**Hand-over: processor card for a wafer stepper's control rack**

The customer builds wafer steppers. They need a plug-in VMEbus processor card that runs the machine's programs and commands the other cards in the rack. Other racks will take it too: 1,000 a year. It is a mid-priced product; they compare prices, but a stopped stepper costs more than a card.

**It must fit**
- One 6U, 4 HP slot to IEC 60297: board 233.35 x 160 x 1.6 mm, front 261.8 x 20 mm, M2.5 rack screws 255.85 mm apart. Parts stand 13.7 mm or less above the board, and nothing passes the front's edges.
- The 96-pin DIN 41612 type C backplane socket, under VMEbus rules (bus tracks 50.8 mm or less).
- Two RS-232 terminal cables with 25-way sockets and slide locks.

**It must do**
- Run existing 68000-family programs in at least 400 KB of working memory.
- Hold a 24 KB monitor, with room for as much again, exchangeable on site.
- Take memory management later without a new board.
- Let a technician change addresses and interrupts without soldering.
- From the front: restart, stop the program and call the monitor, and show whether the processor runs or has halted.

**It must stand**
- 90 N push or pull at one end of the front only; that is what the backplane plug can need.
- 80 N push on either terminal connector.
- 0 to 55 °C in a cabinet with filtered air at about 1 m/s.

**Also**
- Supply is +5 V only, 4 A at most.
- 500 g at most, as racks are shipped with cards fitted.
- No rack fastener may drop into the rack. The front is earthed by fitting it, without a wire.
- Their depot repairs boards with plain soldering irons.

We have machining, sheet metal and electronic assembly in house, and the usual outside suppliers for castings, mouldings, springs, heat treatment, plating, bare boards and catalogue parts.

The designer's answer:

**What the slot and the hand ask for**

The slot fixes the outline, so the design is about what fits along one 233 mm front edge and how a hand's force reaches the plug at the back. There are three load cases:
- 90 N in or out at one end of the front
- 80 N inward on a terminal connector
- 20 W of heat, from 4 A at 5 V

At 1 m/s the slot passes 0.0203 x 0.16 = 0.0032 m³/s of air. It warms by 20 / (1.2 x 1005 x 0.0032) = about 5 K, so commercial chips rated to 70 °C will do.

**Design decisions**

1. **Processor with a second socket beside it.** A 68000 would run the programs, but it can't resume a cycle that a memory manager has refused. A 68010 can. It sits in a 68-pin grid socket, with an equal socket beside it for the manager. Until one is fitted, a small FR4 board with 68 pins bridges that socket.

2. **Sixteen memory chips.** Sixteen 256-kbit chips give 512 KB. With 64-kbit chips, 400 KB on a 16-bit bus takes four rows of 16. At 10.2 x 22.9 mm a site, those 64 chips would cover 40 % of the board. The monitor takes two 16 KB EPROMs (32 KB), and two empty sockets double that.

3. **Through-hole parts and pull-off jumpers.** A plain iron can remake every soldered joint on the board. Forty-seven jumpers and 23 headers set addresses and interrupts. The board has six copper layers, with supply and ground planes inside.

4. **RS-232 from +5 V.** The line driver needs both polarities. A bought 1 W converter makes ±9 V, 1 / 18 = 56 mA a rail.

5. **Terminal connectors stand through the panel.** On a ribbon cable they would load the panel and add two cable assemblies. Behind a 2.5 mm panel, their 6 mm shells would stand only 3.5 mm proud. So each angled connector is soldered to the board, and its flange stands in a 54.4 x 15 mm window, 0.6 mm in front of the panel. The shell is then 6.6 mm proud. Two steel brackets tie each flange to the board and to its ground. The panel slides on from the front over all of it.

6. **Moulded holders join panel and board.** A full-length angle is out, because the connectors overhang the same edge. Three blocks do it, each with one screw into the board and one into the panel. The two screws would cross on one axis, so they stand 5.2 mm apart. A 90 N pull therefore twists a block by 90 x 5.2 = 468 N mm, which the clamped panel and board take. Two blocks share a moulding. Its bar hangs in front of the board's edge, below the lamps that overhang it.

7. **Fixed handles.** Levers would ease the push, but they need pivots and a rail to work against, and a hand can give 90 N. The handle flares from 8.3 to 14.8 mm, which leaves 3.25 mm a side for the fingers. Seen from the front, it stays 1.45 mm clear of the rack screw's head. One M2.5 screw holds it and two pegs stop it turning: 0.1 mm play over 10.2 mm is 0.6°. An aluminium plate slides under four hooks to cover the screw.

8. **Captive rack screws.** A screw kept by a loose washer fails once the washer is lost. Here a brass sleeve is pressed into the panel and tapped only in its front 1.3 mm. The screw's thread passes that and then slides in a plain bore, 4.5 mm back and forth.

9. **Aluminium panel, 2.5 mm.** Steel would add about 44 g and use nearly all the mass margin. Beside the windows two 2.5 mm strips remain. If they took the whole twist, they would see 468 / (5 x 2.5² / 6) = 90 MPa, about half of what 5052-H32 bears. The back's ends stay bare and earth the panel on the rails.

**Making, at 1,000 a year**

- Main and bypass boards: etched, drilled and routed FR4.
- Panel: laser-cut and scored; fitting holes drilled and reamed; anodised with the sleeve seats and back ends masked.
- Handle plates: laser-cut 0.8 mm aluminium, anodised.
- Brackets: laser-cut 2 mm DC01, bent once across the grain, lock-post holes drilled after bending so that they stay round, black nickel, which conducts.
- Handles and holders: injection-moulded PBT-GF30 V0. This asks for draft, even walls, and slots that stop the nuts turning.
- Sleeves: turned brass C360, nickel-plated.
- Rack screws: turned C45, tempered to class 8.8, nickel-plated.
- Bought: chips, sockets, connectors, headers, jumpers, switches, lamps, oscillator, crystal, converter, adapter pins, lock posts, rivets, screws, nuts, washers and labels.

**Assembly**

1. Clamp two brackets to each terminal connector with lock posts, spring washers and nuts.
2. Rivet these to the board. Screw the backplane plug to it at 0.2 N m, and tape over the screw heads to keep solder out of them.
3. Insert chips, sockets, headers, switches and lamps. Wave-solder, pull off the tape and wash.
4. Screw the holders on loosely and slide in the panel nuts from behind.
5. Press the sleeves into the panel and slide it on from the front.
6. Fit the handles and the three panel screws at 0.2 N m, then tighten the board screws. Secure the nuts with varnish.
7. Run in the rack screws. Slide in the handle plates and stop them with a dab of varnish.
8. Plug in processor, bypass board, memories, programmed logic and jumpers. Add the labels, then solder and glue the patch wire.

**Check against the brief**

The model still lacks two changes named below: the new board layout and a key for the bypass board.

- Slot: met. The tallest parts above the board are the ends of the backplane plug's screws, 14 - 1.6 = 12.4 mm of the 13.7 mm allowed. Their heads and the board screws' end 0.2 mm inside the panel's edge.
- Backplane plug: met, type C with 3 x 32 = 96 pins and fixing holes 88.9 mm apart.
- Bus tracks of 50.8 mm: missed in part. Address, data and strobe lines keep to it. SYSFAIL, request and grant lines run 64 to 96 mm, because their jumpers and chips stand behind the first row. These must move up to the plug, which takes a new board layout in which the address and data lines still keep to 50.8 mm.
- 90 N at one end: to be tested. The straight path is strong enough, but the twist from the far handle depends on the rack's guides.
  - Handle floor in shear around the screw head: 90 / (π x 5 x 1.5) = 4 MPa.
  - One M2.5 screw: 90 / 3.39 = 27 MPa.
  - Plug's two screws: 90 / (2 x 3.39) = 13 MPa if they share evenly. The far handle is 183 mm from the plug's middle. If the guides took none of that twist, one screw would see 90 / 2 + 90 x 183 / 88.9 = 230 N, or 68 MPa.
  - The screw clamps with about 0.2 / (0.2 x 0.0025) = 400 N. The plastic will creep and lose some of that, so it needs a long test.
- 80 N on a connector: met. Even with all 80 N on the two brackets, the 3.3 mm of steel left beside the rivet hole sees 40 x 5.1 / (3.3 x 2² / 6) = 93 MPa. Soft steel yields at 140 MPa or more. Brackets of 1 mm would take only about 20 N each and still see about 200 MPa. Each bracket pries at its rivet with 40 x 6.1 / 3.7 = 66 N, or 17 MPa.
- Memory: met, 512 KB against 400 KB.
- Programs: open. Unlike a 68000, a 68010 traps MOVE from SR in user mode and stacks longer exception frames. The monitor must emulate the first, and the programs' exception handlers must be checked for the second.
- Monitor: met, 32 KB fitted and 64 KB possible.
- Memory management: met by the second socket. The bypass board's cut corner is only a mark, so it can be plugged in turned. That stays open: board and socket need a key that lets them fit one way only.
- Settings without soldering: met.
- Front controls: met, two buttons and two lamps.
- Terminal lines: connectors and slide locks met. Levels of about ±7 V are an estimate, to be tested.
- Supply: 16 / 5 = 3.2 A, to be measured.
- Temperature: to be tested in a full rack.
- Mass: about 455 g, to be weighed.
- No loose rack fastener: met at both ends of travel. Someone who pulls a screw while turning it can still wind it out; the buyer has yet to say whether that will do.
- Earth without a wire: met.
- Repair with an iron: met. Two M2.5 screws and nuts hold the backplane plug, because the depot would have to drill out rivets. The terminal connectors come free of their brackets once the panel and the lock posts are off.
- Price: not costed.

Other trade-offs: only 0.98 mm of panel remains outside each sleeve, so its press fit is light and its hold must be tested, and the sleeve's nose is 0.3 mm thin at its flats. Some supply pins lie 25 mm or more from a capacitor and rely on the planes; the new layout must bring capacitors closer to them.

design.py (build123d, millimetres) builds the pieces and their assembly, and ends with product, the parts list, where each made piece names the folder of its shop programs. Its other words: bodies: what moves as one, the first standing still; joins: how the copies of a body hold; joints: a tree, each at 0 in the pose drawn; order: each copy with the way it comes from, and how far; show: about six seconds of the product at work; stands: false if it is held, hung or bolted down; mounted: what a wall, door or bench holds; set: formed after fitting; along: threaded on before the wire is fixed; hosted: borne by the machine named in part_of; part_of: the larger machine; yearly: how many are made in a year; spec: the ratings, loads, sizes and flows of such a product; harnesses: wires and cables with their ends, holds and runs, cut to length. Part 1 of 2:

FILE: design.py
"""6U VMEbus processor card of a wafer stepper. It lies on its solder side, the front panel toward +y."""
from math import radians, tan

from build123d import *


# Board: IEC 60297, 6U x 160
BOARD_W, BOARD_D, BOARD_T = 233.35, 160, 1.6
UNDER = 2.3  # solder side above the panel's edge
TOP = UNDER + BOARD_T
P, GRID_X, GRID_Y = 2.54, -113.3, 0.22  # pitch and origin of the parts' grid
TAIL = 2.8  # leads below the board's top
M25, M3 = 2.7, 3.2  # clearance holes
FIX_X, FIX_Y, FIX_SPAN = BOARD_W / 2 - 5.55, BOARD_D - 3.57, 88.9
TOOLING, TOOLING_D = [(-112.8, 149.8), (112.8, 9.9)], 3

# Panel: IEC 60297, 6U x 4 HP, M2.5 rack screws 255.85 apart
PANEL_W, PANEL_H, PANEL_T = 261.8, 20, 2.5
BACK = BOARD_D + 2.5
FRONT = BACK + PANEL_T
RACK_X, SCREW_Z, AXIS_Z = 255.85 / 2, 7.45, PANEL_H / 2
PEG_OFF, PEG_D, PEG_HOLE = 5.1, 2.4, 2.5  # the handle's pegs, each side of its screw
LAND, SCORE = 7.2, (0.2, 0.3)  # the back's ends are bare beyond a scored line, and earth the panel on the rails
SLEEVE_D, SLEEVE_FIT, KNURL_L = 4, 0.02, 1.6  # a straight knurl under the collar
NOSE_D, NOSE_W, NOSE_L, FLAT_IN = 3.9, 3.15, 1.2, 0.2  # the nose's flats enter the rail's slot; no longer than the seat is wide
COLLAR_D, COLLAR_T, TAPPED, RELIEF_D, MOUTH_D = 5.5, 2.6, 1.3, 2.55, 2.7
THREAD, PITCH, NECK_D, NECK_L, RACK_L = 2.5, 0.45, 1.9, 5.8, 11.6  # home, it stands 6.5 behind the panel, its thread 0.5 in the sleeve; drawn back, 2
HEAD_D, HEAD_H, SLOT_W, SLOT_DEEP, BEVEL = 5.5, 1.6, 1, 0.8, 0.3  # rack screw's head

# Holders, about the board screw; +x is toward the panel screw
REACH, HOLDER_IN, HOLDER_OUT, HOLDER_H = 5.2, -4, 9, 7.4
FACE, LOBE, REAR, NUT_Y, NUT_Z, NUT_SLOT, NUT_ROOF = BACK - FIX_Y, -3.4, -0.6, 1.8, 5.5, 5.2, 6.5
BAR_W, BAR_T, DRAFT = 2.2, 3.6, 1  # depth of the bar
SHUT_OFF = 4  # lean of the rear wall, where the nut slot's core meets the cavity
HANDLE_X, MIDDLE_X = FIX_X + REACH, FIX_X - FIX_SPAN

# Handle: height above the panel, width, length
GRIP = [(0, 8, 19.6), (8, 8.3, 19.9), (11.2, 14.8, PANEL_H)]
HOLLOW = [(1.5, 5.6, 17), (8.6, 5.8, 17.2), (11.4, 10, 17.4), (12, 10, 17.4)]
FLOOR, LEDGE, LIP = HOLLOW[0][0], HOLLOW[-1][0], 13.8
PLATE_W, PLATE_L, PLATE_T = 12.4, 19.6, 0.8
SEAT_W, SEAT_H, HOOK, HOOK_L = PLATE_W + 0.3, PLATE_T + 0.2, 0.6, 2.5  # the plate slides in under a hook at each end of the lips

# Backplane plug: DIN 41612 type C, 96 pins
PLUG_X, PLUG_HOLE_Y, PLUG_ROW_Y = FIX_X - FIX_SPAN / 2, 2.76, 5.3
PLUG_L, SHROUD_L, PLUG_H, DECK_H, SHROUD_WALL, CONTACT = 94, 87.5, 11.1, 8.7, 1.15, 0.6
PLUG_NOSE, PLUG_FLOOR, PLUG_FLANGE, PLUG_BACK, EAR_BACK = -7.44, -0.9, (-1.8, -0.3), 3.9, 4.9
RIBS, RIB_PITCH, RIB_W, EAR_W, EAR_R = 13, 6, 1.5, 5, 1.5  # ribs on the deck; the end bays run out into the ears

# Serial ports: D-sub 25, male, locks 47.04 apart
PORT_X, PORT_PITCH, PORT_ROWS, LOCKS, PORT_Y = (-76.2, -13.9), 2.77, 2.84, 47.04, 153
PORT_FLANGE, FLANGE_T, PORT_WINDOW = (53, 12.5, 1), 0.8, (54.4, 15, 1)  # flange and brackets stand through a window of the panel
MOUTH, MOUTH_L, SHELL_T, PORT_SHELL, SHELL_L, INSERT, INSERT_L = (41, 9.2), 6, 0.4, (41.2, 10.7), 3.6, (38.8, 8.4), 4.4
PORT_PIN, PIN_L, SHANK_D, TIP_D, TIP_L, TAIL_D = 1, 4.7, 1.4, 1.15, 1, 0.6  # turned contacts: a thick straight shank, and a thin tail down from its tip
FLANGE = FRONT + 0.6
BRACKET_Y = FLANGE - FLANGE_T
BRACKET_W, BRACKET_T, BRACKET_R, BRACKET_H, BRACKET_L, RIVET_Y, WASHER_T = 6.5, 2, 1, 12, 14, 154.5, 0.5  # the rivet's washer passes behind the lock post
SPRING_D, SPRING_W, SPRING_T, LOCK_NUT_H = 6.2, 1.3, 0.8, 2.4  # DIN 127 washer and nut of a lock post
LOCK_X = [x + s * LOCKS / 2 for x in PORT_X for s in (-1, 1)]

# Switches and lamps
SWITCH_X, BUSH_D, CASE_Y, TRAVEL = (41.9, 57.1), 6.1, 155.2, 1
LAMP_X, LAMP_D, LAMP_Y = (73.6, 88.8), 5, 151.6
AXIS = AXIS_Z - TOP

# Chips in sockets
NARROW, WIDE, SOCKET_H, LEAD, CLIP = 3 * P, 6 * P, 4, (0.25, 0.5), 1.4
CHIP_Z, CHIP_T, LABEL_T = SOCKET_H + 0.5, 3.3, 0.1
PGA_PIN, PGA_Z, PGA_T, BYPASS_W, BYPASS_Z, BYPASS_HOLE = 0.46, 5.3, 2.1, 28.4, 8, 0.9
INDEX = 1.5  # corner cut off at pin A1
POST, BAR = 0.64, 2.5  # jumper headers
STAND_OFF = 0.6  # glass feet of the oscillator
PINCH = 0.03  # by how much a contact or seat is narrower than its pin


def spot(col, row, angle=0):
    return Location((GRID_X + col * P, GRID_Y + row * P, TOP), angle)


def dip_pins(n, span):
    side = [(-span / 2, (n / 4 - 0.5 - i) * P) for i in range(n // 2)]
    return side + [(-x, -y) for x, y in side]


def header_pins(ways, posts):
    return [((w - (ways - 1) / 2) * P, ((posts - 1) / 2 - p) * P) for w in range(ways) for p in range(posts)]


PGA_PINS = [((c - 4.5) * P, (4.5 - r) * P) for r in range(10) for c in range(10) if not (1 < r < 8 and 1 < c < 8) or {r, c} <= {2, 7}]
PLUG_PINS = [((15.5 - i) * P, PLUG_ROW_Y + row * P) for row in range(3) for i in range(32)]
PORT_PINS = [((6 - row / 2 - i) * PORT_PITCH, PORT_Y + row * PORT_ROWS) for row in range(2) for i in range(13 - row)]
SWITCH_PINS = [(0, 142.4 - 1.5 * P * i) for i in range(3)]
FRAME_PINS = [(-P, CASE_Y + 0.4), (P, CASE_Y + 0.4)]
LAMP_PINS = [(-P / 2, LAMP_Y), (P / 2, LAMP_Y)]
CRYSTAL_PINS, STRAP_PINS = [(-2.44, 9.4), (2.44, 9.4)], [(-5.7, -1.3), (5.7, -1.3)]
OSCILLATOR_PINS = [dip_pins(14, NARROW)[i] for i in (0, 6, 7, 13)]

PLUG, CPU, MMU = Pos(PLUG_X, 0, TOP), spot(5.8, 52.5), spot(17.3, 52.5)
TIMER, CRYSTAL, OSCILLATOR = spot(42.3, 5.5, 90), spot(28.2, 50.5), spot(76, 56, 90)
PORTS, SWITCHES, LAMPS = ([Pos(x, 0, TOP) for x in xs] for xs in (PORT_X, SWITCH_X, LAMP_X))
RAMS = [spot(2.5 + 4 * k, row) for row in (30.5, 21.5) for k in range(8)]
ROMS = [spot(col, row, 90) for col, row in ((7.5, 5), (22.5, 5), (22.5, 12), (7.5, 12))]
PALS = [spot(38.5, 40.5), spot(46.5, 40.5), spot(58.5, 21.5), spot(86.5, 32.5)]
PATCH = [spot(80, 44), spot(89.1, 31.9)]
# The patch wire is led down between the chips, glued in two places, and loops round a jumper: column, row, height
PATCH_IN, PATCH_GLUE = [(80.5, 43, 4.5), (80.5, 39.5, 3)], [(82.5, 38.2, 0.4), (86, 38.2, 0.4)]
PATCH_OUT = [(87.8, 38.1, 3), (89, 37.6, 7), (89.8, 35.7, 7), (89.8, 32.6, 6)]

# Jumper blocks: place, posts a way, and for each way the first post that its jumper covers
BLOCKS = [(spot(28.3, 57.5), 2, "11-"), (spot(45, 57.5), 2, "11-"), (spot(55, 53.5), 2, "111"), (spot(36.2, 13.5), 2, "111"),
          (spot(40, 13.5), 2, "--1"), (spot(49, 53.5), 2, "1"), (spot(81.4, 57.5), 2, "1"), (spot(89, 39.5), 2, "-"),
          (spot(89, 33.5), 2, "1"), (spot(41.5, 16, 90), 2, "1"), (spot(44.5, 16, 90), 2, "1"), (spot(86.5, 57.4, -90), 2, "1---"),
          (spot(75.5, 17.5), 2, "--1-"), (spot(80.5, 17.5), 2, "--1-"), (spot(85.5, 17.5), 2, "--1-"), (spot(33.2, 57), 3, "2"),
          (spot(64, 55), 3, "2"), (spot(70, 55), 3, "2"), (spot(83, 57), 3, "2"), (spot(33, 14), 3, "122"),
          (spot(74, 22, -90), 3, "21211"), (spot(46, 12), 3, "1111121"), (spot(23, 40.5, -90), 3, "12212221")]
JUMPERS = [(b, at * Pos(header_pins(len(ways), posts)[w * posts][0], (posts / 2 - int(first)) * P, BAR))
           for b, (at, posts, ways) in enumerate(BLOCKS) for w, first in enumerate(ways) if first != "-"]

# Parts that are pieces of their own: reference, piece, place, pins, drill
FITTED = {"P1": ("Plug contacts", PLUG, PLUG_PINS, 1), "U1": ("Grid contacts", CPU, PGA_PINS, 0.8), "J3": ("Grid contacts", MMU, PGA_PINS, 0.8),
          "U2": ("Timer leads", TIMER, dip_pins(48, WIDE), 0.8), "Y1": ("Crystal", CRYSTAL, CRYSTAL_PINS + STRAP_PINS, 0.8),
          "U3": ("Oscillator", OSCILLATOR, OSCILLATOR_PINS, 0.8),
          **{f"J{i}": ("Port pins", at, PORT_PINS, 1) for i, at in enumerate(PORTS, 1)},
          **{f"SW{i}": ("Switch terminals", at, SWITCH_PINS + FRAME_PINS, 1.6) for i, at in enumerate(SWITCHES, 1)},
          **{f"D{i}": (name, at, LAMP_PINS, 0.9) for i, name, at in zip((1, 2), ("Run lamp", "Halt lamp"), LAMPS)},
          **{f"U{i}": ("PAL contacts", at, dip_pins(20, NARROW), 0.8) for i, at in enumerate(PALS, 4)},
          **{ref: ("ROM contacts", at, dip_pins(28, WIDE), 0.8) for ref, at in zip(("U8", "U9", "J5", "J4"), ROMS)},
          **{f"U{i}": ("RAM contacts", at, dip_pins(16, NARROW), 0.8) for i, at in enumerate(RAMS, 10)},
          **{f"J{i}": (f"Posts {len(ways)}x{posts}", at, header_pins(len(ways), posts), 1) for i, (at, posts, ways) in enumerate(BLOCKS, 11)}}

FIXINGS = [(-FIX_X, FIX_Y), (MIDDLE_X, FIX_Y), (FIX_X, FIX_Y)]
PLUG_HOLES = [(PLUG_X + s * FIX_SPAN / 2, PLUG_HOLE_Y) for s in (-1, 1)]
RIVETS = [(x, RIVET_Y) for x in LOCK_X]
BOARD_HOLES = [(at, M25) for at in FIXINGS + PLUG_HOLES] + [(at, M3) for at in RIVETS] + [(at, TOOLING_D) for at in TOOLING]
PANEL_SCREWS = [-HANDLE_X, MIDDLE_X - REACH, HANDLE_X]
PANEL_DRILLED = [((x, SCREW_Z), M25) for x in PANEL_SCREWS] + [((s * HANDLE_X, SCREW_Z + t * PEG_OFF), PEG_HOLE) for s in (-1, 1) for t in (-1, 1)]
PANEL_CUT = [((x, AXIS_Z), d) for xs, d in ((SWITCH_X, BUSH_D + 0.4), (LAMP_X, LAMP_D + 0.4)) for x in xs]
SEATS, SCORE_X = [(s * RACK_X, SCREW_Z) for s in (-1, 1)], [s * (PANEL_W / 2 - LAND) for s in (-1, 1)]
UP, DOWN = (Align.CENTER, Align.CENTER, Align.MIN), (Align.CENTER, Align.CENTER, Align.MAX)


def block(xs, ys, zs):
    return Solid.make_box(xs[1] - xs[0], ys[1] - ys[0], zs[1] - zs[0], Plane((xs[0], ys[0], zs[0])))


def facing(y, z=0):
    """Sketch plane parallel to the panel; it extrudes toward the backplane."""
    return Plane((0, y, z), x_dir=(1, 0, 0), z_dir=(0, -1, 0))


def copies(shape, points):
    return Compound([Pos(*p) * shape for p in points])


def d_shape(w, h, r=2.6):
    with BuildSketch(mode=Mode.PRIVATE) as d:
        slant = h * tan(radians(10))
        Polygon((-w / 2, h / 2), (slant - w / 2, -h / 2), (w / 2 - slant, -h / 2), (w / 2, h / 2), align=None)
        fillet(d.vertices(), r)
    return d.sketch


def bent_lead(y, to, z, w, square=False):
    """A lead that rises from the board at y and runs at height z to another y."""
    with BuildPart(mode=Mode.PRIVATE) as lead:
        with BuildLine() as path:
            FilletPolyline((0, y, -TAIL), (0, y, z), (0, to, z), radius=w)
        with BuildSketch(Plane((0, y, -TAIL))):
            Rectangle(w, w) if square else Circle(w / 2)
        sweep(path=path.line)
    return lead.part


# Made pieces

def drilled(outline, holes, others=()):
    return Face(outline.wire(), [*(Pos(*at) * Wire.make_circle(d / 2) for at, d in holes), *others])


def indexed(width, r):
    """A square with its corner at pin A1 cut off."""
    with BuildSketch(mode=Mode.PRIVATE) as square:
        Rectangle(width, width)
        chamfer(square.vertices().sort_by_distance((-width, width, 0))[0], INDEX)
        fillet([v for v in square.vertices() if abs(abs(v.X) - abs(v.Y)) < 0.01], r)
    return square.sketch


def lead_holes(pins, drill):
    # Each lead has its own drilled hole; a row of more than four is drawn as one slot
    for row in min(([[p for p in pins if p[i] == v] for v in sorted({p[i] for p in pins})] for i in (0, 1)), key=len):
        (x0, y0), (x1, y1) = min(row), max(row)
        if len(row) > 4:
            yield Pos((x0 + x1) / 2, (y0 + y1) / 2) * Wire.make_rect(x1 - x0 + drill, y1 - y0 + drill)
        else:
            yield from (Pos(*p) * Wire.make_circle(drill / 2) for p in row)


def make_main_board():
    leads = [Pos(Z=-TOP) * at * hole for _, at, pins, drill in FITTED.values() for hole in lead_holes(pins, drill)]
    with BuildPart() as board:
        extrude(drilled(Pos(0, BOARD_D / 2) * Face.make_rect(BOARD_W, BOARD_D), BOARD_HOLES, leads), BOARD_T, dir=(0, 0, 1), clean=False)
    return board.part


def make_bypass_board():
    with BuildPart() as board:
        extrude(drilled(indexed(BYPASS_W, 0.5), [(p, BYPASS_HOLE) for p in PGA_PINS]), BOARD_T, dir=(0, 0, 1))
    return board.part


def panel_blank():
    """The panel as the laser cuts it."""
    with BuildSketch(mode=Mode.PRIVATE) as blank:
        Rectangle(PANEL_W, PANEL_H, align=(Align.CENTER, Align.MIN))
        with Locations([(x, AXIS_Z) for x in PORT_X]):
            RectangleRounded(*PORT_WINDOW, mode=Mode.SUBTRACT)
        for at, d in PANEL_CUT:
            with Locations(at):
                Circle(d / 2, mode=Mode.SUBTRACT)
    return blank.face()


def make_front_panel():
    with BuildPart() as panel:
        extrude(panel_blank(), PANEL_T, dir=(0, 0, 1))
        for at, d in PANEL_DRILLED + [(at, SLEEVE_D) for at in SEATS]:
            with Locations(at):
                Hole(d / 2)
        with Locations([(x, AXIS_Z, PANEL_T) for x in SCORE_X]):
            Box(SCORE[0], PANEL_H, SCORE[1], align=DOWN, mode=Mode.SUBTRACT)
    return panel.part


def tapered(sections):
    with BuildPart(mode=Mode.PRIVATE) as solid:
        for z, w, l in sections:
            with BuildSketch(Plane.XY.offset(z)):
                Rectangle(w, l)
        loft(ruled=True)
    return solid.part


def handle_core():
    """The hollow and the screw's hole."""
    with BuildPart(mode=Mode.PRIVATE) as core:
        add(tapered(HOLLOW))
        fillet(core.edges().group_by(Axis.Z)[0], 0.3)
        with Locations((0, AXIS_Z - SCREW_Z)):
            Cylinder(M25 / 2, FLOOR, align=UP)
    return core.part


def make_handle():
    with BuildPart() as handle:
        add(tapered(GRIP + [(LIP, *GRIP[-1][1:])]))
        add(handle_core(), mode=Mode.SUBTRACT)
        with Locations((0, 0, LEDGE)):
            for w, l, h in ((SEAT_W, PANEL_H, SEAT_H), (SEAT_W - 2 * HOOK, PANEL_H, LIP), (SEAT_W, PANEL_H - 2 * HOOK_L, LIP)):
                Box(w, l, h, align=UP, mode=Mode.SUBTRACT)
        with Locations((0, AXIS_Z - SCREW_Z)), GridLocations(0, 2 * PEG_OFF, 1, 2):
            Cylinder(PEG_D / 2, PANEL_T - 0.3, align=DOWN)
    return handle.part


def make_handle_plate():
    with BuildPart() as plate:
        Box(PLATE_W, PLATE_L, PLATE_T, align=UP)
    return plate.part


def holder_cores():
    """What is hollowed from below: the panel nut's slot, the board screw's hole and a pocket against sinks."""
    with BuildPart(mode=Mode.PRIVATE) as cores:
        with BuildSketch(Plane.YZ.offset(REACH)):
            Polygon((REAR, 0), (NUT_Y, 0), (NUT_Y, NUT_ROOF), (REAR + NUT_ROOF * tan(radians(SHUT_OFF)), NUT_ROOF), align=None)
        extrude(amount=NUT_SLOT / 2, both=True)
        Cylinder(M25 / 2, NUT_Z, align=UP)
        with BuildSketch(), Locations((0.8, 2.9)):
            SlotOverall(3.4, 1.4)
        extrude(amount=NUT_Z - 1, taper=DRAFT)
    return cores.part


def holder_pin():
    """The panel screw's hole."""
    return Solid.make_cylinder(M25 / 2, FACE - NUT_Y, Plane((REACH, FACE, SCREW_Z - TOP), z_dir=(0, -1, 0)))


def holder_block(bevelled):
    with BuildPart(mode=Mode.PRIVATE) as holder:
        with BuildSketch():
            corner = [(3.5, FACE + 0.6), (HOLDER_IN, FACE - 2.6)] if bevelled else [(HOLDER_IN, FACE + 0.6)]
            Polygon((HOLDER_IN, LOBE), (NUT_SLOT / 2, LOBE), (NUT_SLOT / 2, REAR), (HOLDER_OUT, REAR), (HOLDER_OUT, FACE + 0.6), *corner, align=None)
        extrude(amount=HOLDER_H)
        draft(holder.faces().filter_by(Axis.Z, reverse=True), Plane.XY, DRAFT)
        draft(holder.faces().sort_by_distance((REACH, REAR, HOLDER_H / 2))[0], Plane.XY, SHUT_OFF)
        fillet(holder.faces().sort_by(Axis.Y)[0].edges().filter_by(Axis.X, reverse=True), 1.5)
        split(bisect_by=facing(FACE))
        chamfer(holder.edges().group_by(Axis.Z)[-1].sort_by(Axis.X)[-1], 0.9)
        with BuildSketch(Plane.XY.offset(NUT_Z)):  # recess of the board nut, open to the rear
            RegularPolygon(NUT_SLOT / 2, 6, major_radius=False, rotation=30)
            Rectangle(NUT_SLOT, -LOBE, align=(Align.CENTER, Align.MAX))
        extrude(amount=HOLDER_H, mode=Mode.SUBTRACT)
        add(block((0, REACH), (LOBE, NUT_Y), (NUT_Z, HOLDER_H)), mode=Mode.SUBTRACT)
        add([holder_cores(), holder_pin()], mode=Mode.SUBTRACT)
    return holder.part


def make_end_holder():
    return mirror(holder_block(False), Plane.YZ)


def make_long_holder():
    with BuildPart() as holder:
        add(Pos(FIX_SPAN / 2, 0) * holder_block(True))
        mirror(about=Plane.YZ)
        with BuildSketch(), Locations((0, FACE - BAR_W / 2)):
            Rectangle(FIX_SPAN + 2 * HOLDER_OUT, BAR_W)
        extrude(amount=-BAR_T, taper=DRAFT)
    return holder.part


def make_bracket():
    with BuildPart() as bracket:
        with BuildSketch(Plane.YZ) as side:
            Polygon((0, 0), (0, BRACKET_H), (-BRACKET_T, BRACKET_H), (-BRACKET_T, BRACKET_T), (-BRACKET_L, BRACKET_T), (-BRACKET_L, 0), align=None)
            fillet(side.vertices().sort_by_distance((-BRACKET_T, BRACKET_T, 0))[0], BRACKET_R)
            fillet(side.vertices().sort_by_distance((0, 0, 0))[0], BRACKET_R + BRACKET_T)
        extrude(amount=BRACKET_W / 2, both=True)
        for at in ((0, RIVET_Y - BRACKET_Y), facing(0, AXIS).location):  # the lock post's hole is drilled after bending
            with Locations(at):
                Hole(M3 / 2)
    return bracket.part


def make_sleeve():
    """Only the front is tapped: the screw is captive once its thread has passed, and can then draw back into the relief."""
    with BuildPart() as sleeve:
        with BuildSketch(Plane.XZ):
            seat, end = (SLEEVE_D + SLEEVE_FIT) / 2, PANEL_T + NOSE_L
            Polygon((MOUTH_D / 2, -COLLAR_T), (COLLAR_D / 2, -COLLAR_T), (COLLAR_D / 2, 0), (seat, 0), (seat, KNURL_L), (NOSE_D / 2, KNURL_L + BEVEL),
                    (NOSE_D / 2, end), (RELIEF_D / 2, end), (RELIEF_D / 2, TAPPED - COLLAR_T), (THREAD / 2, TAPPED - COLLAR_T),
                    (THREAD / 2, (MOUTH_D - THREAD) / 2 - COLLAR_T), align=None)
        revolve(axis=Axis.Z)
        with Locations((0, 0, end)), GridLocations(NOSE_W + NOSE_D, 0, 2, 1):
            Box(NOSE_D, NOSE_D, NOSE_L + FLAT_IN, align=DOWN, mode=Mode.SUBTRACT)
    return sleeve.part


def make_rack_screw():
    with BuildPart() as screw:
        with BuildSketch(Plane.XZ):
            Polygon((0, -RACK_L), (NECK_D / 2, -RACK_L), (THREAD / 2, BEVEL - RACK_L), (THREAD / 2, -NECK_L), (NECK_D / 2, BEVEL - NECK_L),
                    (NECK_D / 2, 0), (HEAD_D / 2, 0), (HEAD_D / 2, HEAD_H - BEVEL), (HEAD_D / 2 - BEVEL, HEAD_H), (0, HEAD_H), align=None)
        revolve(axis=Axis.Z)
        with Locations((0, 0, HEAD_H)):
            Box(HEAD_D, SLOT_W, SLOT_DEEP, align=DOWN, mode=Mode.SUBTRACT)
    return screw.part


# Bought connectors, switches and lamps, standing on the board's top

def make_plug_contacts():
    rows = [bent_lead(PLUG_ROW_Y + row * P, PLUG_NOSE + 1, PLUG_H / 2 + (row - 1) * P, CONTACT, True) for row in range(3)]
    return Compound([Pos(x, 0) * rows[i // 32] for i, (x, _) in enumerate(PLUG_PINS)])


def make_plug_body():
    with BuildPart() as body:
        with BuildSketch() as deck:
            with Locations((0, PLUG_FLANGE[0])):
                Rectangle(PLUG_L, EAR_BACK - PLUG_FLANGE[0], align=(Align.CENTER, Align.MIN))
            fillet(deck.vertices().group_by(Axis.Y)[-1], EAR_R)
            with Locations((0, PLUG_BACK)):
                Rectangle(PLUG_L - 2 * EAR_W, EAR_W, align=(Align.CENTER, Align.MIN), mode=Mode.SUBTRACT)
        extrude(amount=DECK_H)
        add(block((-PLUG_L / 2, PLUG_L / 2), PLUG_FLANGE, (0, PLUG_H)))
        with Locations((0, (PLUG_FLANGE[1] + PLUG_BACK) / 2, DECK_H)), GridLocations(RIB_PITCH, 0, RIBS, 1):
            Box(RIB_W, PLUG_BACK - PLUG_FLANGE[1], PLUG_H - DECK_H, align=UP)
        chamfer(body.edges().group_by(Axis.Z)[-1].group_by(Axis.Y)[-1], 0.5)
        add(block((-SHROUD_L / 2, SHROUD_L / 2), (PLUG_NOSE, PLUG_FLANGE[0]), (0, PLUG_H)))
        with BuildSketch(facing(PLUG_FLOOR, PLUG_H / 2)):
            Rectangle(SHROUD_L - 2 * SHROUD_WALL, PLUG_H - 2 * SHROUD_WALL)
        extrude(amount=PLUG_FLOOR - PLUG_NOSE, mode=Mode.SUBTRACT)
        with Locations((0, PLUG_HOLE_Y)), GridLocations(FIX_SPAN, 0, 2, 1):
            Hole(M25 / 2)
        with BuildSketch(facing(PLUG_BACK, PLUG_H / 2)), GridLocations(P, P, 32, 3):
            Rectangle(CONTACT, CONTACT)
        extrude(amount=PLUG_BACK - PLUG_FLOOR, mode=Mode.SUBTRACT)
    return body.part


def make_port_shell():
    with BuildPart() as shell:
        with BuildSketch(facing(BRACKET_Y, AXIS)):
            RectangleRounded(*PORT_FLANGE)
            with GridLocations(LOCKS, 0, 2, 1):
                Circle(M3 / 2, mode=Mode.SUBTRACT)
        extrude(amount=-FLANGE_T)
        extrude(facing(FLANGE, AXIS) * d_shape(*MOUTH, 3), -MOUTH_L)
        extrude(facing(BRACKET_Y, AXIS) * d_shape(MOUTH[0] - 2.5 * SHELL_T, MOUTH[1] - 2 * SHELL_T), -FLANGE_T - MOUTH_L, mode=Mode.SUBTRACT)
        extrude(facing(BRACKET_Y, AXIS) * d_shape(*PORT_SHELL), SHELL_L)
        fillet(shell.faces().sort_by(Axis.Y)[0].edges(), 0.8)
        extrude(facing(BRACKET_Y, AXIS) * d_shape(*INSERT), SHELL_L, mode=Mode.SUBTRACT)
    return shell.part


def port_pin(y, z):
    with BuildPart(mode=Mode.PRIVATE) as pin:
        shoulder, end = BRACKET_Y - INSERT_L, y - 0.4
        for d, front, back in ((PORT_PIN, FLANGE + PIN_L, shoulder), (SHANK_D, shoulder, end + TIP_L), (TIP_D, end + TIP_L, end)):
            with BuildSketch(facing(front, z)):
                Circle(d / 2)
            extrude(amount=front - back)
        with Locations((0, y, -TAIL)):
            Cylinder(TAIL_D / 2, z + TAIL, align=UP)
    return pin.part


def make_port_pins():
    rows = [port_pin(PORT_Y + row * PORT_ROWS, AXIS + (0.5 - row) * PORT_ROWS) for row in range(2)]
    return Compound([Pos(x, 0) * rows[i // 13] for i, (x, _) in enumerate(PORT_PINS)])


def make_port_insert():
    with BuildPart() as insert:
        with BuildSketch(facing(BRACKET_Y, AXIS)):
            add(d_shape(*INSERT))
            with Locations([(x, (0.5 - i // 13) * PORT_ROWS) for i, (x, _) in enumerate(PORT_PINS)]):
                Circle((PORT_PIN - PINCH) / 2, mode=Mode.SUBTRACT)
        extrude(amount=INSERT_L)
    return insert.part


def make_lock_post():
    with BuildPart() as post:
        for d, z, h in ((3, -7, 7), (5, 0, 1.2), (2.8, 1.2, 1.8), (4.4, 3, 1.4)):
            with Locations((0, 0, z)):
                Cylinder(d / 2, h, align=UP)
        fillet(post.edges().sort_by(Axis.Z)[-1], 0.7)
        with Locations(post.faces().sort_by(Axis.Z)[-1]):
            Box(0.6, 5, 0.8, align=DOWN, mode=Mode.SUBTRACT)
    return post.part


def make_switch_case():
    with BuildPart() as case:
        add(block((-3.4, 3.4), (CASE_Y - 8.8, CASE_Y), (0, 2 * AXIS)))
        fillet(case.edges().filter_by(Axis.Y), 0.6)
        with BuildSketch(facing(CASE_Y - 8.8, AXIS)):
            Rectangle(5, 11)
        extrude(amount=2, taper=20)
    return case.part


def make_switch_frame():
    with BuildPart() as frame:
        add(block((-3.3, 3.3), (CASE_Y, CASE_Y + 0.8), (0, 2 * AXIS)))
        with Locations(FRAME_PINS):
            Box(0.8, 0.8, TAIL, align=DOWN)
        with BuildSketch(facing(FRONT, AXIS)):
            Circle(BUSH_D / 2)
        extrude(amount=FRONT - CASE_Y)
        with BuildSketch(facing(FRONT, AXIS)):
            Circle(1.6)
        extrude(amount=4 + TRAVEL, mode=Mode.SUBTRACT)
    return frame.part


def make_switch_terminals():
    return Compound([bent_lead(y, CASE_Y - 10.8, AXIS + (i - 1) * 1.5 * P, 0.9, True) for i, (_, y) in enumerate(SWITCH_PINS)])


def make_button():
    with BuildPart() as button:
        with BuildSketch(facing(FRONT + TRAVEL, AXIS)):
            Circle(2.5)
        extrude(amount=-3.4)
        fillet(button.edges().sort_by(Axis.Y)[-1], 0.6)
        with BuildSketch(facing(FRONT + TRAVEL, AXIS)):
            Circle(1.55)
        extrude(amount=4 + TRAVEL)
    return button.part


def make_lamp():
    with BuildPart() as lamp:
        with BuildSketch(facing(BACK, AXIS)):
            Circle(5.8 / 2)
        extrude(amount=1.5)
        with BuildSketch(facing(BACK, AXIS)):
            Circle(LAMP_D / 2)
        extrude(amount=-5)
        fillet(lamp.edges().sort_by(Axis.Y)[-1], LAMP_D / 2 - 0.1)
        add(copies(bent_lead(LAMP_Y, BACK - 1, AXIS - 1.5, 0.5, True), [(x, 0) for x, _ in LAMP_PINS]))
    return lamp.part


def make_lamp_housing():
    with BuildPart() as housing:
        add(block((-5, 5), (154.6, BACK - 1), (0, 10.2)))
        add(block((-4, 4), (LAMP_Y + 0.25, 154.6), (0, 7.4)))
        add(make_lamp(), mode=Mode.SUBTRACT)
    return housing.part


# Bought chips, sockets and jumpers

def make_socket(n, span):
    with BuildPart() as socket:
        length = n / 2 * P - 0.1
        Box(span + 2.4, length, SOCKET_H, align=UP)
        with GridLocations(0, length / 2 - 0.8, 1, 2):
            Box(span - 5.4, length / 2 - 3.8, 2 * SOCKET_H, mode=Mode.SUBTRACT)
        with Locations((0, 0, SOCKET_H)):
            Box(span - 3.6, length, 1.2, align=DOWN, mode=Mode.SUBTRACT)
        with Locations(dip_pins(n, span)):
            Box(CLIP - PINCH, CLIP, SOCKET_H, align=UP, mode=Mode.SUBTRACT)
    return socket.part


def make_contacts(pins, mouth=LEAD):
    with BuildPart() as contact, Locations((0, 0, SOCKET_H)):
        Box(CLIP, CLIP, SOCKET_H - 0.6, align=DOWN)
        Box(*LEAD, SOCKET_H + TAIL, align=DOWN)
        Box(mouth[0] - PINCH, mouth[1], 3, align=DOWN, mode=Mode.SUBTRACT)
    return copies(contact.part, pins)


def make_chip(length, width, z=CHIP_Z, t=CHIP_T):
    with BuildPart() as chip:
        with Locations((0, 0, z)):
            Box(width, length, t, align=UP)
        chamfer(chip.edges().group_by(Axis.Z)[-1], 0.3)
        with Locations((0, length / 2, z + t)):
            Cylinder(0.9, 1.2, mode=Mode.SUBTRACT)  # index notch
    return chip.part


def make_leads(n, span, width, z=CHIP_Z + CHIP_T / 2, seat=SOCKET_H, tip=SOCKET_H - 3):
    with BuildPart() as lead:
        add(block((-LEAD[0] / 2, LEAD[0] / 2), (-LEAD[1] / 2, LEAD[1] / 2), (tip, seat)))
        add(block((-LEAD[0] / 2, LEAD[0] / 2), (-0.7, 0.7), (seat, z)))
        add(block((0, (span - width) / 2), (-0.7, 0.7), (z - LEAD[0], z)))
    return Compound([Location((x, y, 0), 180 * (x > 0)) * lead.part for x, y in dip_pins(n, span)])


def make_label(width, length, z=CHIP_Z + CHIP_T, r=None):
    with BuildPart() as label:
        with BuildSketch(Plane.XY.offset(z)):
            RectangleRounded(width, length, r or width / 5)
        extrude(amount=LABEL_T)
    return label.part


def make_timer_body():
    with BuildPart() as body:
        add(block((-7.4, 7.4), (-30.5, 30.5), (1.2, 3.5)))
    return body.part


def make_timer_lid():
    with BuildPart() as lid:
        add(block((-6.7, 6.7), (-6.7, 6.7), (3.5, 3.9)))
        add(block((-2.9, -2), (6.7, 30.5), (3.5, 3.6)))  # strap that earths the lid
    return lid.part


def make_grid_socket():
    with BuildPart() as socket:
        extrude(indexed(27.6, 0.5), SOCKET_H, dir=(0, 0, 1))
        Box(9, 9, SOCKET_H, align=UP, mode=Mode.SUBTRACT)
        with Locations(PGA_PINS):
            Box(CLIP - PINCH, CLIP, SOCKET_H, align=UP, mode=Mode.SUBTRACT)
    return socket.part


def make_processor():
    with BuildPart() as body:
        with Locations((0, 0, PGA_Z)):
            Box(26.9, 26.9, PGA_T, align=UP)
        chamfer(body.edges().filter_by(Axis.Z), 0.5)
    return body.part


def grid_pins(steps):
    with BuildPart(mode=Mode.PRIVATE) as pin:
        for d, low, high in [(PGA_PIN, SOCKET_H - 3, SOCKET_H)] + steps:
            with Locations((0, 0, low)):
                Cylinder(d / 2, high - low, align=UP)
    return copies(pin.part, PGA_PINS)


def make_processor_lid():
    with BuildPart() as lid:
        with BuildSketch(Plane.XY.offset(PGA_Z + PGA_T)):
            RectangleRounded(15.8, 15.8, 0.6)
        extrude(amount=0.5)
        with BuildSketch(Plane.XY.offset(PGA_Z + PGA_T)):  # strap that earths the lid, forked at pin A1
            with Locations((-10, 10)):
                for angle, length in ((-45, 3.6), (90, 3.4), (180, 3.4)):
                    Rectangle(length, 0.6, angle, align=(Align.MIN, Align.CENTER))
        extrude(amount=0.1)
    return lid.part


def make_processor_pins():
    return grid_pins([(0.9, SOCKET_H, PGA_Z)])


def make_bypass_pins():
    return grid_pins([(1.4, SOCKET_H, BYPASS_Z), (BYPASS_HOLE - 0.2, BYPASS_Z, BYPASS_Z + BOARD_T + 0.8)])


def make_oscillator():
    with BuildPart() as can:
        with BuildSketch(Plane.XY.offset(STAND_OFF)) as rim:
            Rectangle(13, 20.6)
            fillet(rim.vertices().sort_by_distance((*OSCILLATOR_PINS[0], 0))[1:], 1.9)  # square at pin 1
        extrude(amount=1.2)
        with BuildSketch(Plane.XY.offset(STAND_OFF)):
            RectangleRounded(10.8, 18.3, 1.5)
        extrude(amount=5.2)
        fillet(can.edges().group_by(Axis.Z)[-1], 0.5)
        with GridLocations(NARROW, 3 * P, 2, 2):
            Cylinder(0.8, STAND_OFF, align=UP)
        with Locations([(x, y, STAND_OFF) for x, y in OSCILLATOR_PINS]):
            Cylinder(0.25, STAND_OFF + TAIL, align=DOWN)
    return can.part


def make_crystal():
    with BuildPart() as can:
        for w, h, y, l in ((10.8, 4.6, 6.8, 0.7), (10, 3.8, 6.8, 13.4)):  # base, can
            with BuildSketch(facing(y, 2.3)):
                SlotOverall(w, h)
            extrude(amount=l)
        add(copies(bent_lead(CRYSTAL_PINS[0][1], 6.5, 2.3, 0.5), [(x, 0) for x, _ in CRYSTAL_PINS]))
        with BuildLine() as strap:  # soldered to the can and into the board, which holds and earths it
            FilletPolyline((*STRAP_PINS[0], -TAIL), (*STRAP_PINS[0], 4.35), (*STRAP_PINS[1], 4.35), (*STRAP_PINS[1], -TAIL), radius=2.2)
        with BuildSketch(Plane((*STRAP_PINS[0], -TAIL))):
            Circle(0.25)
        sweep(path=strap.line)
    return can.part


def make_posts(ways, posts):
    return copies(block((-POST / 2, POST / 2), (-POST / 2, POST / 2), (-TAIL, BAR + 5.8)), header_pins(ways, posts))


def make_header(ways, posts):
    with BuildPart() as bar:
        Box(ways * P - 0.1, posts * P - 0.1, BAR, align=UP)
        with Locations(header_pins(ways, posts)):
            Box(POST - PINCH, POST, BAR, align=UP, mode=Mode.SUBTRACT)
    return bar.part


def make_jumper():
    with BuildPart() as jumper:
        Box(2.4, 4.95, 6, align=UP)
        chamfer(jumper.edges().filter_by(Axis.Z), 0.3)
        with GridLocations(0, P, 1, 2):
            Box(POST - PINCH, POST, 6, align=UP, mode=Mode.SUBTRACT)
            with Locations((0, 0, 6)):
                Box(1.3, 1.5, 1, align=DOWN, mode=Mode.SUBTRACT)
    return jumper.part


# Bought fasteners

def make_screw(length):
    with BuildPart() as screw:
        Cylinder(2.5, 2.1, align=UP)
        fillet(screw.edges().sort_by(Axis.Z)[-1], 1.1)
        Cylinder(THREAD / 2, length, align=DOWN)
        with Locations((0, 0, 2.1)), PolarLocations(0, 2, angular_range=180):
            Box(2.6, 0.6, 1.2, align=DOWN, mode=Mode.SUBTRACT)
    return screw.part


def make_nut(d, flats, h):
    with BuildPart() as nut:
        with BuildSketch():
            RegularPolygon(flats / 2, 6, major_radius=False)
            Circle(d / 2, mode=Mode.SUBTRACT)
        extrude(amount=h)
    return nut.part


def make_washer():
    with BuildPart() as washer:
        Cylinder(3.5, WASHER_T, align=UP)
        Hole(M3 / 2)
    return washer.part


def make_spring_washer():
    with BuildPart() as washer:  # as pressed flat
        Cylinder(SPRING_D / 2, SPRING_T, align=UP)
        Hole(SPRING_D / 2 - SPRING_W)
        with Locations(Location((SPRING_D / 2, 0, SPRING_T / 2), (30, 0, 0))):  # the slanting split
            Box(SPRING_D / 2, 0.25, 4 * SPRING_T, mode=Mode.SUBTRACT)
    return washer.part


def make_rivet(d, wall, grip):
    with BuildPart() as rivet:  # as set
        Cylinder(d / 2, grip, align=UP)
        with Locations((0, 0, -wall), (0, 0, grip)):
            Cylinder(0.75 * d, wall, align=UP)
        Hole(d / 2 - wall)
        fillet(rivet.edges().group_by(Axis.Z)[-1], 0.45 * wall)
    return rivet.part


def outward(x, y, z, turn=0):
    """Place of a piece whose z axis points out of the panel."""
    return Pos(x, y, z) * Rot(X=-90) * Rot(Z=turn)


def on(places, shape):
    return [at * shape for at in places]


def blocks(ways, posts):
    return [at for at, n, setting in BLOCKS if (len(setting), n) == (ways, posts)]

if __name__ == "__main__":
    ends, nut_seat = (-1, 1), BRACKET_Y - BRACKET_T - SPRING_T
    panel_screw, small_nut = make_screw(12), make_nut(THREAD, 5, 2)
    assembly = Compound(children=[
        Pos(0, 0, UNDER) * make_main_board(),  # Main board-1
        facing(FRONT).location * make_front_panel(),  # Front panel-1
        Pos(-FIX_X, FIX_Y, TOP) * make_end_holder(),  # End holder-1
        Pos(PLUG_X, FIX_Y, TOP) * make_long_holder(),  # Long holder-1
        *on([outward(s * HANDLE_X, FRONT, AXIS_Z) for s in ends], make_handle()),  # Handle
        *on([outward(s * HANDLE_X, FRONT + LEDGE, AXIS_Z) for s in ends], make_handle_plate()),  # Handle plate
        *on([Pos(X=s * RACK_X) * facing(FRONT, SCREW_Z).location for s in ends], make_sleeve()),  # Sleeve
        *on([outward(s * RACK_X, FRONT + COLLAR_T, SCREW_Z) for s in ends], make_rack_screw()),  # Rack screw
        *on([outward(x, FRONT + FLOOR * (abs(x) == HANDLE_X), SCREW_Z) for x in PANEL_SCREWS], panel_screw),  # Panel screw
        *on([outward(x, FIX_Y + NUT_Y - 2, SCREW_Z, 30) for x in PANEL_SCREWS], small_nut),  # Panel nut
        *on([Pos(*at, UNDER) * Rot(X=180) for at in FIXINGS], make_screw(10)),  # Board screw
        *on([Location((*at, TOP + NUT_Z), 30) for at in FIXINGS], small_nut),  # Board nut
        *on([Pos(x, BRACKET_Y, TOP) for x in LOCK_X], make_bracket()),  # Bracket
        *on([Pos(*at, TOP + BRACKET_T) for at in RIVETS], make_washer()),  # Washer
        *on([Pos(*at, UNDER) for at in RIVETS], make_rivet(3, 0.5, BOARD_T + BRACKET_T + WASHER_T)),  # Bracket rivet
        *on([outward(x, FLANGE, AXIS_Z) for x in LOCK_X], make_lock_post()),  # Lock post
        *on([outward(x, nut_seat, AXIS_Z) for x in LOCK_X], make_spring_washer()),  # Spring washer
        *on([outward(x, nut_seat - LOCK_NUT_H, AXIS_Z, 30) for x in LOCK_X], make_nut(3, 5.5, LOCK_NUT_H)),  # Lock nut
        *on(PORTS, make_port_shell()),  # Port shell
        *on(PORTS, make_port_insert()),  # Port insert
        *on(PORTS, make_port_pins()),  # Port pins
        PLUG * make_plug_body(),  # Plug body-1
        PLUG * make_plug_contacts(),  # Plug contacts-1
        PLUG * Pos(-29.5, -4.2) * make_label(15.6, 5.4, PLUG_H, 0.3),  # Number label-1
        PLUG * Pos(-14, -2.8) * make_label(14.6, 8.6, PLUG_H, 0.3),  # Warning label-1
        *on([Pos(*at, UNDER) * Rot(X=180) for at in PLUG_HOLES], make_screw(14)),  # Plug screw
        *on([Pos(*at, TOP + DECK_H) for at in PLUG_HOLES], small_nut),  # Plug nut
        *on(SWITCHES, make_switch_case()),  # Switch case
        *on(SWITCHES, make_switch_frame()),  # Switch frame
        *on(SWITCHES, make_switch_terminals()),  # Switch terminals
        SWITCHES[0] * make_button(),  # Reset button-1
        SWITCHES[1] * make_button(),  # Abort button-1
        *on(LAMPS, make_lamp_housing()),  # Lamp housing
        LAMPS[0] * make_lamp(),  # Run lamp-1
        LAMPS[1] * make_lamp(),  # Halt lamp-1
        *on([CPU, MMU], make_grid_socket()),  # Grid socket
        *on([CPU, MMU], make_contacts(PGA_PINS, (PGA_PIN, PGA_PIN))),  # Grid contacts
        CPU * make_processor(),  # Processor-1
        CPU * make_processor_lid(),  # Processor lid-1
        CPU * make_processor_pins(),  # Processor pins-1
        MMU * Pos(Z=BYPASS_Z) * make_bypass_board(),  # Bypass board-1
        MMU * make_bypass_pins(),  # Bypass pins-1
        TIMER * make_timer_body(),  # Timer-1
        TIMER * make_timer_lid(),  # Timer lid-1
        TIMER * make_leads(48, WIDE, 14.8, 3.5, 0, -TAIL),  # Timer leads-1
        OSCILLATOR * make_oscillator(),  # Oscillator-1
        CRYSTAL * make_crystal(),  # Crystal-1
        *on(ROMS, make_socket(28, WIDE)),  # ROM socket
        *on(ROMS, make_contacts(dip_pins(28, WIDE))),  # ROM contacts
        *on(ROMS[:2], make_chip(37.2, 14.4)),  # ROM
        *on(ROMS[:2], make_leads(28, WIDE, 14.4)),  # ROM leads
        *on(ROMS[:2], make_label(13, 20.4)),  # ROM label
        *on(RAMS, make_socket(16, NARROW)),  # RAM socket
        *on(RAMS, make_contacts(dip_pins(16, NARROW))),  # RAM contacts
        *on(RAMS, make_chip(19.6, 6.4)),  # RAM
        *on(RAMS, make_leads(16, NARROW, 6.4)),  # RAM leads
        *on(PALS, make_socket(20, NARROW)),  # PAL socket
        *on(PALS, make_contacts(dip_pins(20, NARROW))),  # PAL contacts
        *on(PALS, make_chip(25.6, 6.4)),  # PAL
        *on(PALS, make_leads(20, NARROW, 6.4)),  # PAL leads
        *on([at * Pos(0, -2) for at in PALS], make_label(5, 17)),  # PAL label
        *on(blocks(1, 2), make_header(1, 2)),  # Header 1x2
        *on(blocks(1, 2), make_posts(1, 2)),  # Posts 1x2
        *on(blocks(3, 2), make_header(3, 2)),  # Header 3x2
        *on(blocks(3, 2), make_posts(3, 2)),  # Posts 3x2
        *on(blocks(4, 2), make_header(4, 2)),  # Header 4x2
        *on(blocks(4, 2), make_posts(4, 2)),  # Posts 4x2
        *on(blocks(1, 3), make_header(1, 3)),  # Header 1x3
        *on(blocks(1, 3), make_posts(1, 3)),  # Posts 1x3
        *on(blocks(3, 3), make_header(3, 3)),  # Header 3x3
        *on(blocks(3, 3), make_posts(3, 3)),  # Posts 3x3
        *on(blocks(5, 3), make_header(5, 3)),  # Header 5x3
        *on(blocks(5, 3), make_posts(5, 3)),  # Posts 5x3
        *on(blocks(7, 3), make_header(7, 3)),  # Header 7x3
        *on(blocks(7, 3), make_posts(7, 3)),  # Posts 7x3
        *on(blocks(8, 3), make_header(8, 3)),  # Header 8x3
        *on(blocks(8, 3), make_posts(8, 3)),  # Posts 8x3
        *on([at for _, at in JUMPERS], make_jumper()),  # Jumper
    ])


def each(name, count):
    return [f"{name}-{i + 1}" for i in range(count)]


def made(folder, material, finish):
    return {"folder": folder, "material": material, "finish": finish}


def unit(sold_as, *parts):
    return {name: {"bought": sold_as, "material": material, "finish": finish, "grams": grams} for name, material, finish, grams in parts}


def pairs(first, second, count, how):
    return [[a, b, how] for a, b in zip(each(first, count), each(second, count))]


def led(points):
    return [list((spot(col, row) * Pos(Z=z)).position) for col, row, z in points]


def put(names, way, travel):
    return {"put": names, "from": way, "travel": travel}


SIZES = [f"{len(ways)}x{posts}" for _, posts, ways in BLOCKS]
HEADERS = [f"{size}-{SIZES[:i + 1].count(size)}" for i, size in enumerate(SIZES)]
KINDS = [piece for piece, *_ in FITTED.values()]
SOLDERED = [f"{piece}-{KINDS[:i + 1].count(piece)}" for i, piece in enumerate(KINDS)]
SOCKETS, PLUGGED = {"Grid": 2, "ROM": len(ROMS), "RAM": len(RAMS), "PAL": len(PALS)}, {"ROM": 2, "RAM": len(RAMS), "PAL": len(PALS)}
ABOVE, BELOW, AHEAD, BEHIND = [0, 0, 1], [0, 0, -1], [0, 1, 0], [0, -1, 0]
BUTTONS, COLOURS, BOARD = ["Reset button-1", "Abort button-1"], ["Run lamp-1", "Halt lamp-1"], "Main board-1"
PLUG_LABELS = ["Number label-1", "Warning label-1"]

product = {
    "name": "6U VMEbus processor card", "yearly": 1000, "part_of": "wafer stepper's control rack",
    "stands": False, "mounted": ["Front panel-1", BOARD],
    "pieces": {
        "Main board": made("main_board", "FR4", "green mask"),
        "Bypass board": made("bypass_board", "FR4", "green mask"),
        "Front panel": made("front_panel", "aluminium 5052-H32", "aluminium"),
        "Handle": made("handle", "PBT-GF30 V0", "#b9bc96 plastic"),
        "Handle plate": made("handle_plate", "aluminium 5052-H32", "aluminium"),
        "End holder": made("end_holder", "PBT-GF30 V0", "#c4301f plastic"),
        "Long holder": made("long_holder", "PBT-GF30 V0", "#c4301f plastic"),
        "Bracket": made("bracket", "steel DC01", "blackened steel"),
        "Sleeve": {**made("sleeve", "brass C360", "nickel"),
                   "threads": [{"male": False, "d": THREAD, "pitch": PITCH, "from": [0, 0, -COLLAR_T], "to": [0, 0, TAPPED - COLLAR_T]}]},
        "Rack screw": {**made("rack_screw", "steel C45", "nickel"),
                       "threads": [{"male": True, "d": THREAD, "pitch": PITCH, "from": [0, 0, -NECK_L], "to": [0, 0, -RACK_L]}]},
        "Panel screw": {"bought": "ISO7045 M2.5x12"}, "Board screw": {"bought": "ISO7045 M2.5x10"},
        "Panel nut": {"bought": "ISO4032 M2.5", "finish": "brass"}, "Board nut": {"bought": "ISO4032 M2.5", "finish": "brass"},
        "Lock nut": {"bought": "ISO4032 M3", "finish": "brass"}, "Washer": {"bought": "ISO7089 M3", "finish": "brass"},
        "Spring washer": {"bought": "spring lock washer M3, DIN 127 B, 3.1 x 6.2 x 0.8", "material": "spring steel", "finish": "blackened steel", "grams": 0.1},
        "Lock post": {"bought": "D-sub slide-lock post M3 x 7", "material": "brass", "finish": "brass", "grams": 0.9,
                      "threads": [{"male": True, "d": 3, "pitch": 0.5, "from": [0, 0, 0], "to": [0, 0, -7]}]},
        "Bracket rivet": {"bought": "tubular rivet 3 x 0.5 x 6, DIN 7340", "material": "brass", "finish": "brass", "grams": 0.2, "set": True},
        "Plug screw": {"bought": "ISO7045 M2.5x14"}, "Plug nut": {"bought": "ISO4032 M2.5", "finish": "brass"},
        **unit("DIN 41612 type C connector, 96 pins, male, angled", ("Plug body", "PBT-GF30", "#ecebd8 plastic", 8), ("Plug contacts", "brass", "tin", 6)),
        **unit("D-sub connector, 25 pins, male, angled", ("Port shell", "steel", "tin", 6),
               ("Port insert", "PBT-GF30", "#d8d4b4 plastic", 2.5), ("Port pins", "brass", "tin", 3)),
        **unit("push switch, changeover, momentary, angled, 28 V 1 A", ("Switch case", "bakelite", "#d8283c plastic", 1.5),
               ("Switch frame", "brass", "nickel", 2), ("Switch terminals", "brass", "gold", 0.4),
               ("Reset button", "PA6", "red plastic", 0.2), ("Abort button", "PA6", "black plastic", 0.2)),
        **unit("LED lamp 5 mm in an angled housing, 2 V 20 mA", ("Lamp housing", "PA6", "black plastic", 0.9),
               ("Run lamp", "epoxy", "#1f9a50 plastic", 0.3), ("Halt lamp", "epoxy", "#a01818 plastic", 0.3)),
        **unit("pin grid socket, 68 pins", ("Grid socket", "PBT-GF30", "black plastic", 3.5), ("Grid contacts", "phosphor bronze", "tin", 3)),
        **unit("68010 processor, 10 MHz, ceramic pin grid array, 5 V 1.5 W",
               ("Processor", "ceramic Al2O3", "#7d6072 plastic", 5.5), ("Processor lid", "nickel alloy Kovar", "gold", 1),
               ("Processor pins", "nickel alloy Kovar", "gold", 0.8)),
        **unit("turned adapter pins, set of 68", ("Bypass pins", "brass", "tin", 4)),
        **unit("68230 parallel interface and timer chip, ceramic DIP-48, 5 V 0.7 W",
               ("Timer", "ceramic Al2O3", "#8c7086 plastic", 7.5), ("Timer lid", "nickel alloy Kovar", "gold", 0.6),
               ("Timer leads", "nickel alloy Kovar", "gold", 0.6)),
        **unit("crystal oscillator 20 MHz, DIP-14, 5 V", ("Oscillator", "steel", "nickel", 3.5)),
        **unit("quartz crystal 3.6864 MHz, HC-18/U with strap", ("Crystal", "nickel silver", "nickel", 1)),
        **unit("DIP socket, 28 pins", ("ROM socket", "PBT-GF30", "black plastic", 1.8), ("ROM contacts", "phosphor bronze", "tin", 1.1)),
        **unit("DIP socket, 20 pins", ("PAL socket", "PBT-GF30", "black plastic", 0.9), ("PAL contacts", "phosphor bronze", "tin", 0.8)),
        **unit("DIP socket, 16 pins", ("RAM socket", "PBT-GF30", "black plastic", 0.7), ("RAM contacts", "phosphor bronze", "tin", 0.65)),
        **unit("27128 EPROM chip, ceramic DIP-28, 5 V", ("ROM", "ceramic Al2O3", "#6e584c plastic", 6.5), ("ROM leads", "copper", "tin", 0.3)),
        **unit("41256 dynamic RAM chip, DIP-16, 5 V", ("RAM", "epoxy", "#4c4c44 plastic", 0.8), ("RAM leads", "copper", "tin", 0.17)),
        **unit("16L8 programmed logic chip, DIP-20, 5 V", ("PAL", "epoxy", "#504e4c plastic", 1), ("PAL leads", "copper", "tin", 0.22)),
        **unit("self-adhesive label 20 x 13", ("ROM label", "paper", "white plastic", 0.03)),
        **unit("self-adhesive label 17 x 5", ("PAL label", "paper", "white plastic", 0.01)),
        **unit("self-adhesive label 16 x 5", ("Number label", "paper", "white plastic", 0.01)),
        **unit("self-adhesive label 15 x 9", ("Warning label", "paper", "#f4efc8 plastic", 0.01)),
        **unit("jumper, 2.54 mm pitch", ("Jumper", "PBT-GF30", "#2a72dc plastic", 0.15)),
        **{name: part for size, (_, posts, ways) in zip(SIZES, BLOCKS) for name, part in unit(
            f"pin header {size}, 2.54 mm pitch, straight", (f"Header {size}", "PBT-GF30", "black plastic", 0.02 * posts * len(ways)),
            (f"Posts {size}", "brass", "gold", 0.04 * posts * len(ways))).items()}},
    "bodies": {"card": [BOARD], "reset": BUTTONS[:1], "abort": BUTTONS[1:], "left screw": ["Rack screw-1"], "right screw": ["Rack screw-2"]},
    "joins": [*([name, BOARD, "solder"] for name in SOLDERED + each("Switch frame", 2)),
              ["Bypass pins-1", "Bypass board-1", "solder"],
              *(join for kind, count in SOCKETS.items() for join in pairs(f"{kind} contacts", f"{kind} socket", count, "press")),
              ["Bypass pins-1", "Grid contacts-2", "press"], ["Processor pins-1", "Grid contacts-1", "press"],
              *(join for kind, count in PLUGGED.items() for join in pairs(f"{kind} leads", f"{kind} contacts", count, "press")),
              *([f"Jumper-{i + 1}", f"Posts {HEADERS[b]}", "press"] for i, (b, _) in enumerate(JUMPERS)),
              *([f"Header {h}", f"Posts {h}", "press"] for h in HEADERS), *pairs("Port insert", "Port pins", 2, "press"),
              ["Processor pins-1", "Processor-1", "braze"], ["Processor lid-1", "Processor-1", "solder"], ["Timer lid-1", "Timer-1", "solder"],
              *pairs("ROM label", "ROM", 2, "glue"), *pairs("PAL label", "PAL", len(PALS), "glue"),
              *([name, "Plug body-1", "glue"] for name in PLUG_LABELS),
              *pairs("Handle plate", "Handle", 2, "glue"),
              *pairs("Panel nut", "Panel screw", 3, "glue"), *pairs("Board nut", "Board screw", 3, "glue"),
              *pairs("Plug nut", "Plug screw", 2, "glue"),
              *([name, "Front panel-1", "press"] for name in each("Sleeve", 2)),
              *pairs("Bracket rivet", "Washer", 4, "stake")],
    "joints": [*({"name": name, "type": "slide", "on": "card", "moves": name, "at": [x, FRONT, AXIS_Z], "axis": BEHIND, "range": [0, TRAVEL]}
                 for name, x in zip(("reset", "abort"), SWITCH_X)),
               *({"name": name, "type": "screw", "on": "card", "moves": name, "at": [x, FRONT, SCREW_Z], "axis": AHEAD, "pitch": PITCH,
                  "range": [0, 360 * (NECK_L - TAPPED) / PITCH], "hosted": True}
                 for name, x in (("left screw", -RACK_X), ("right screw", RACK_X)))],
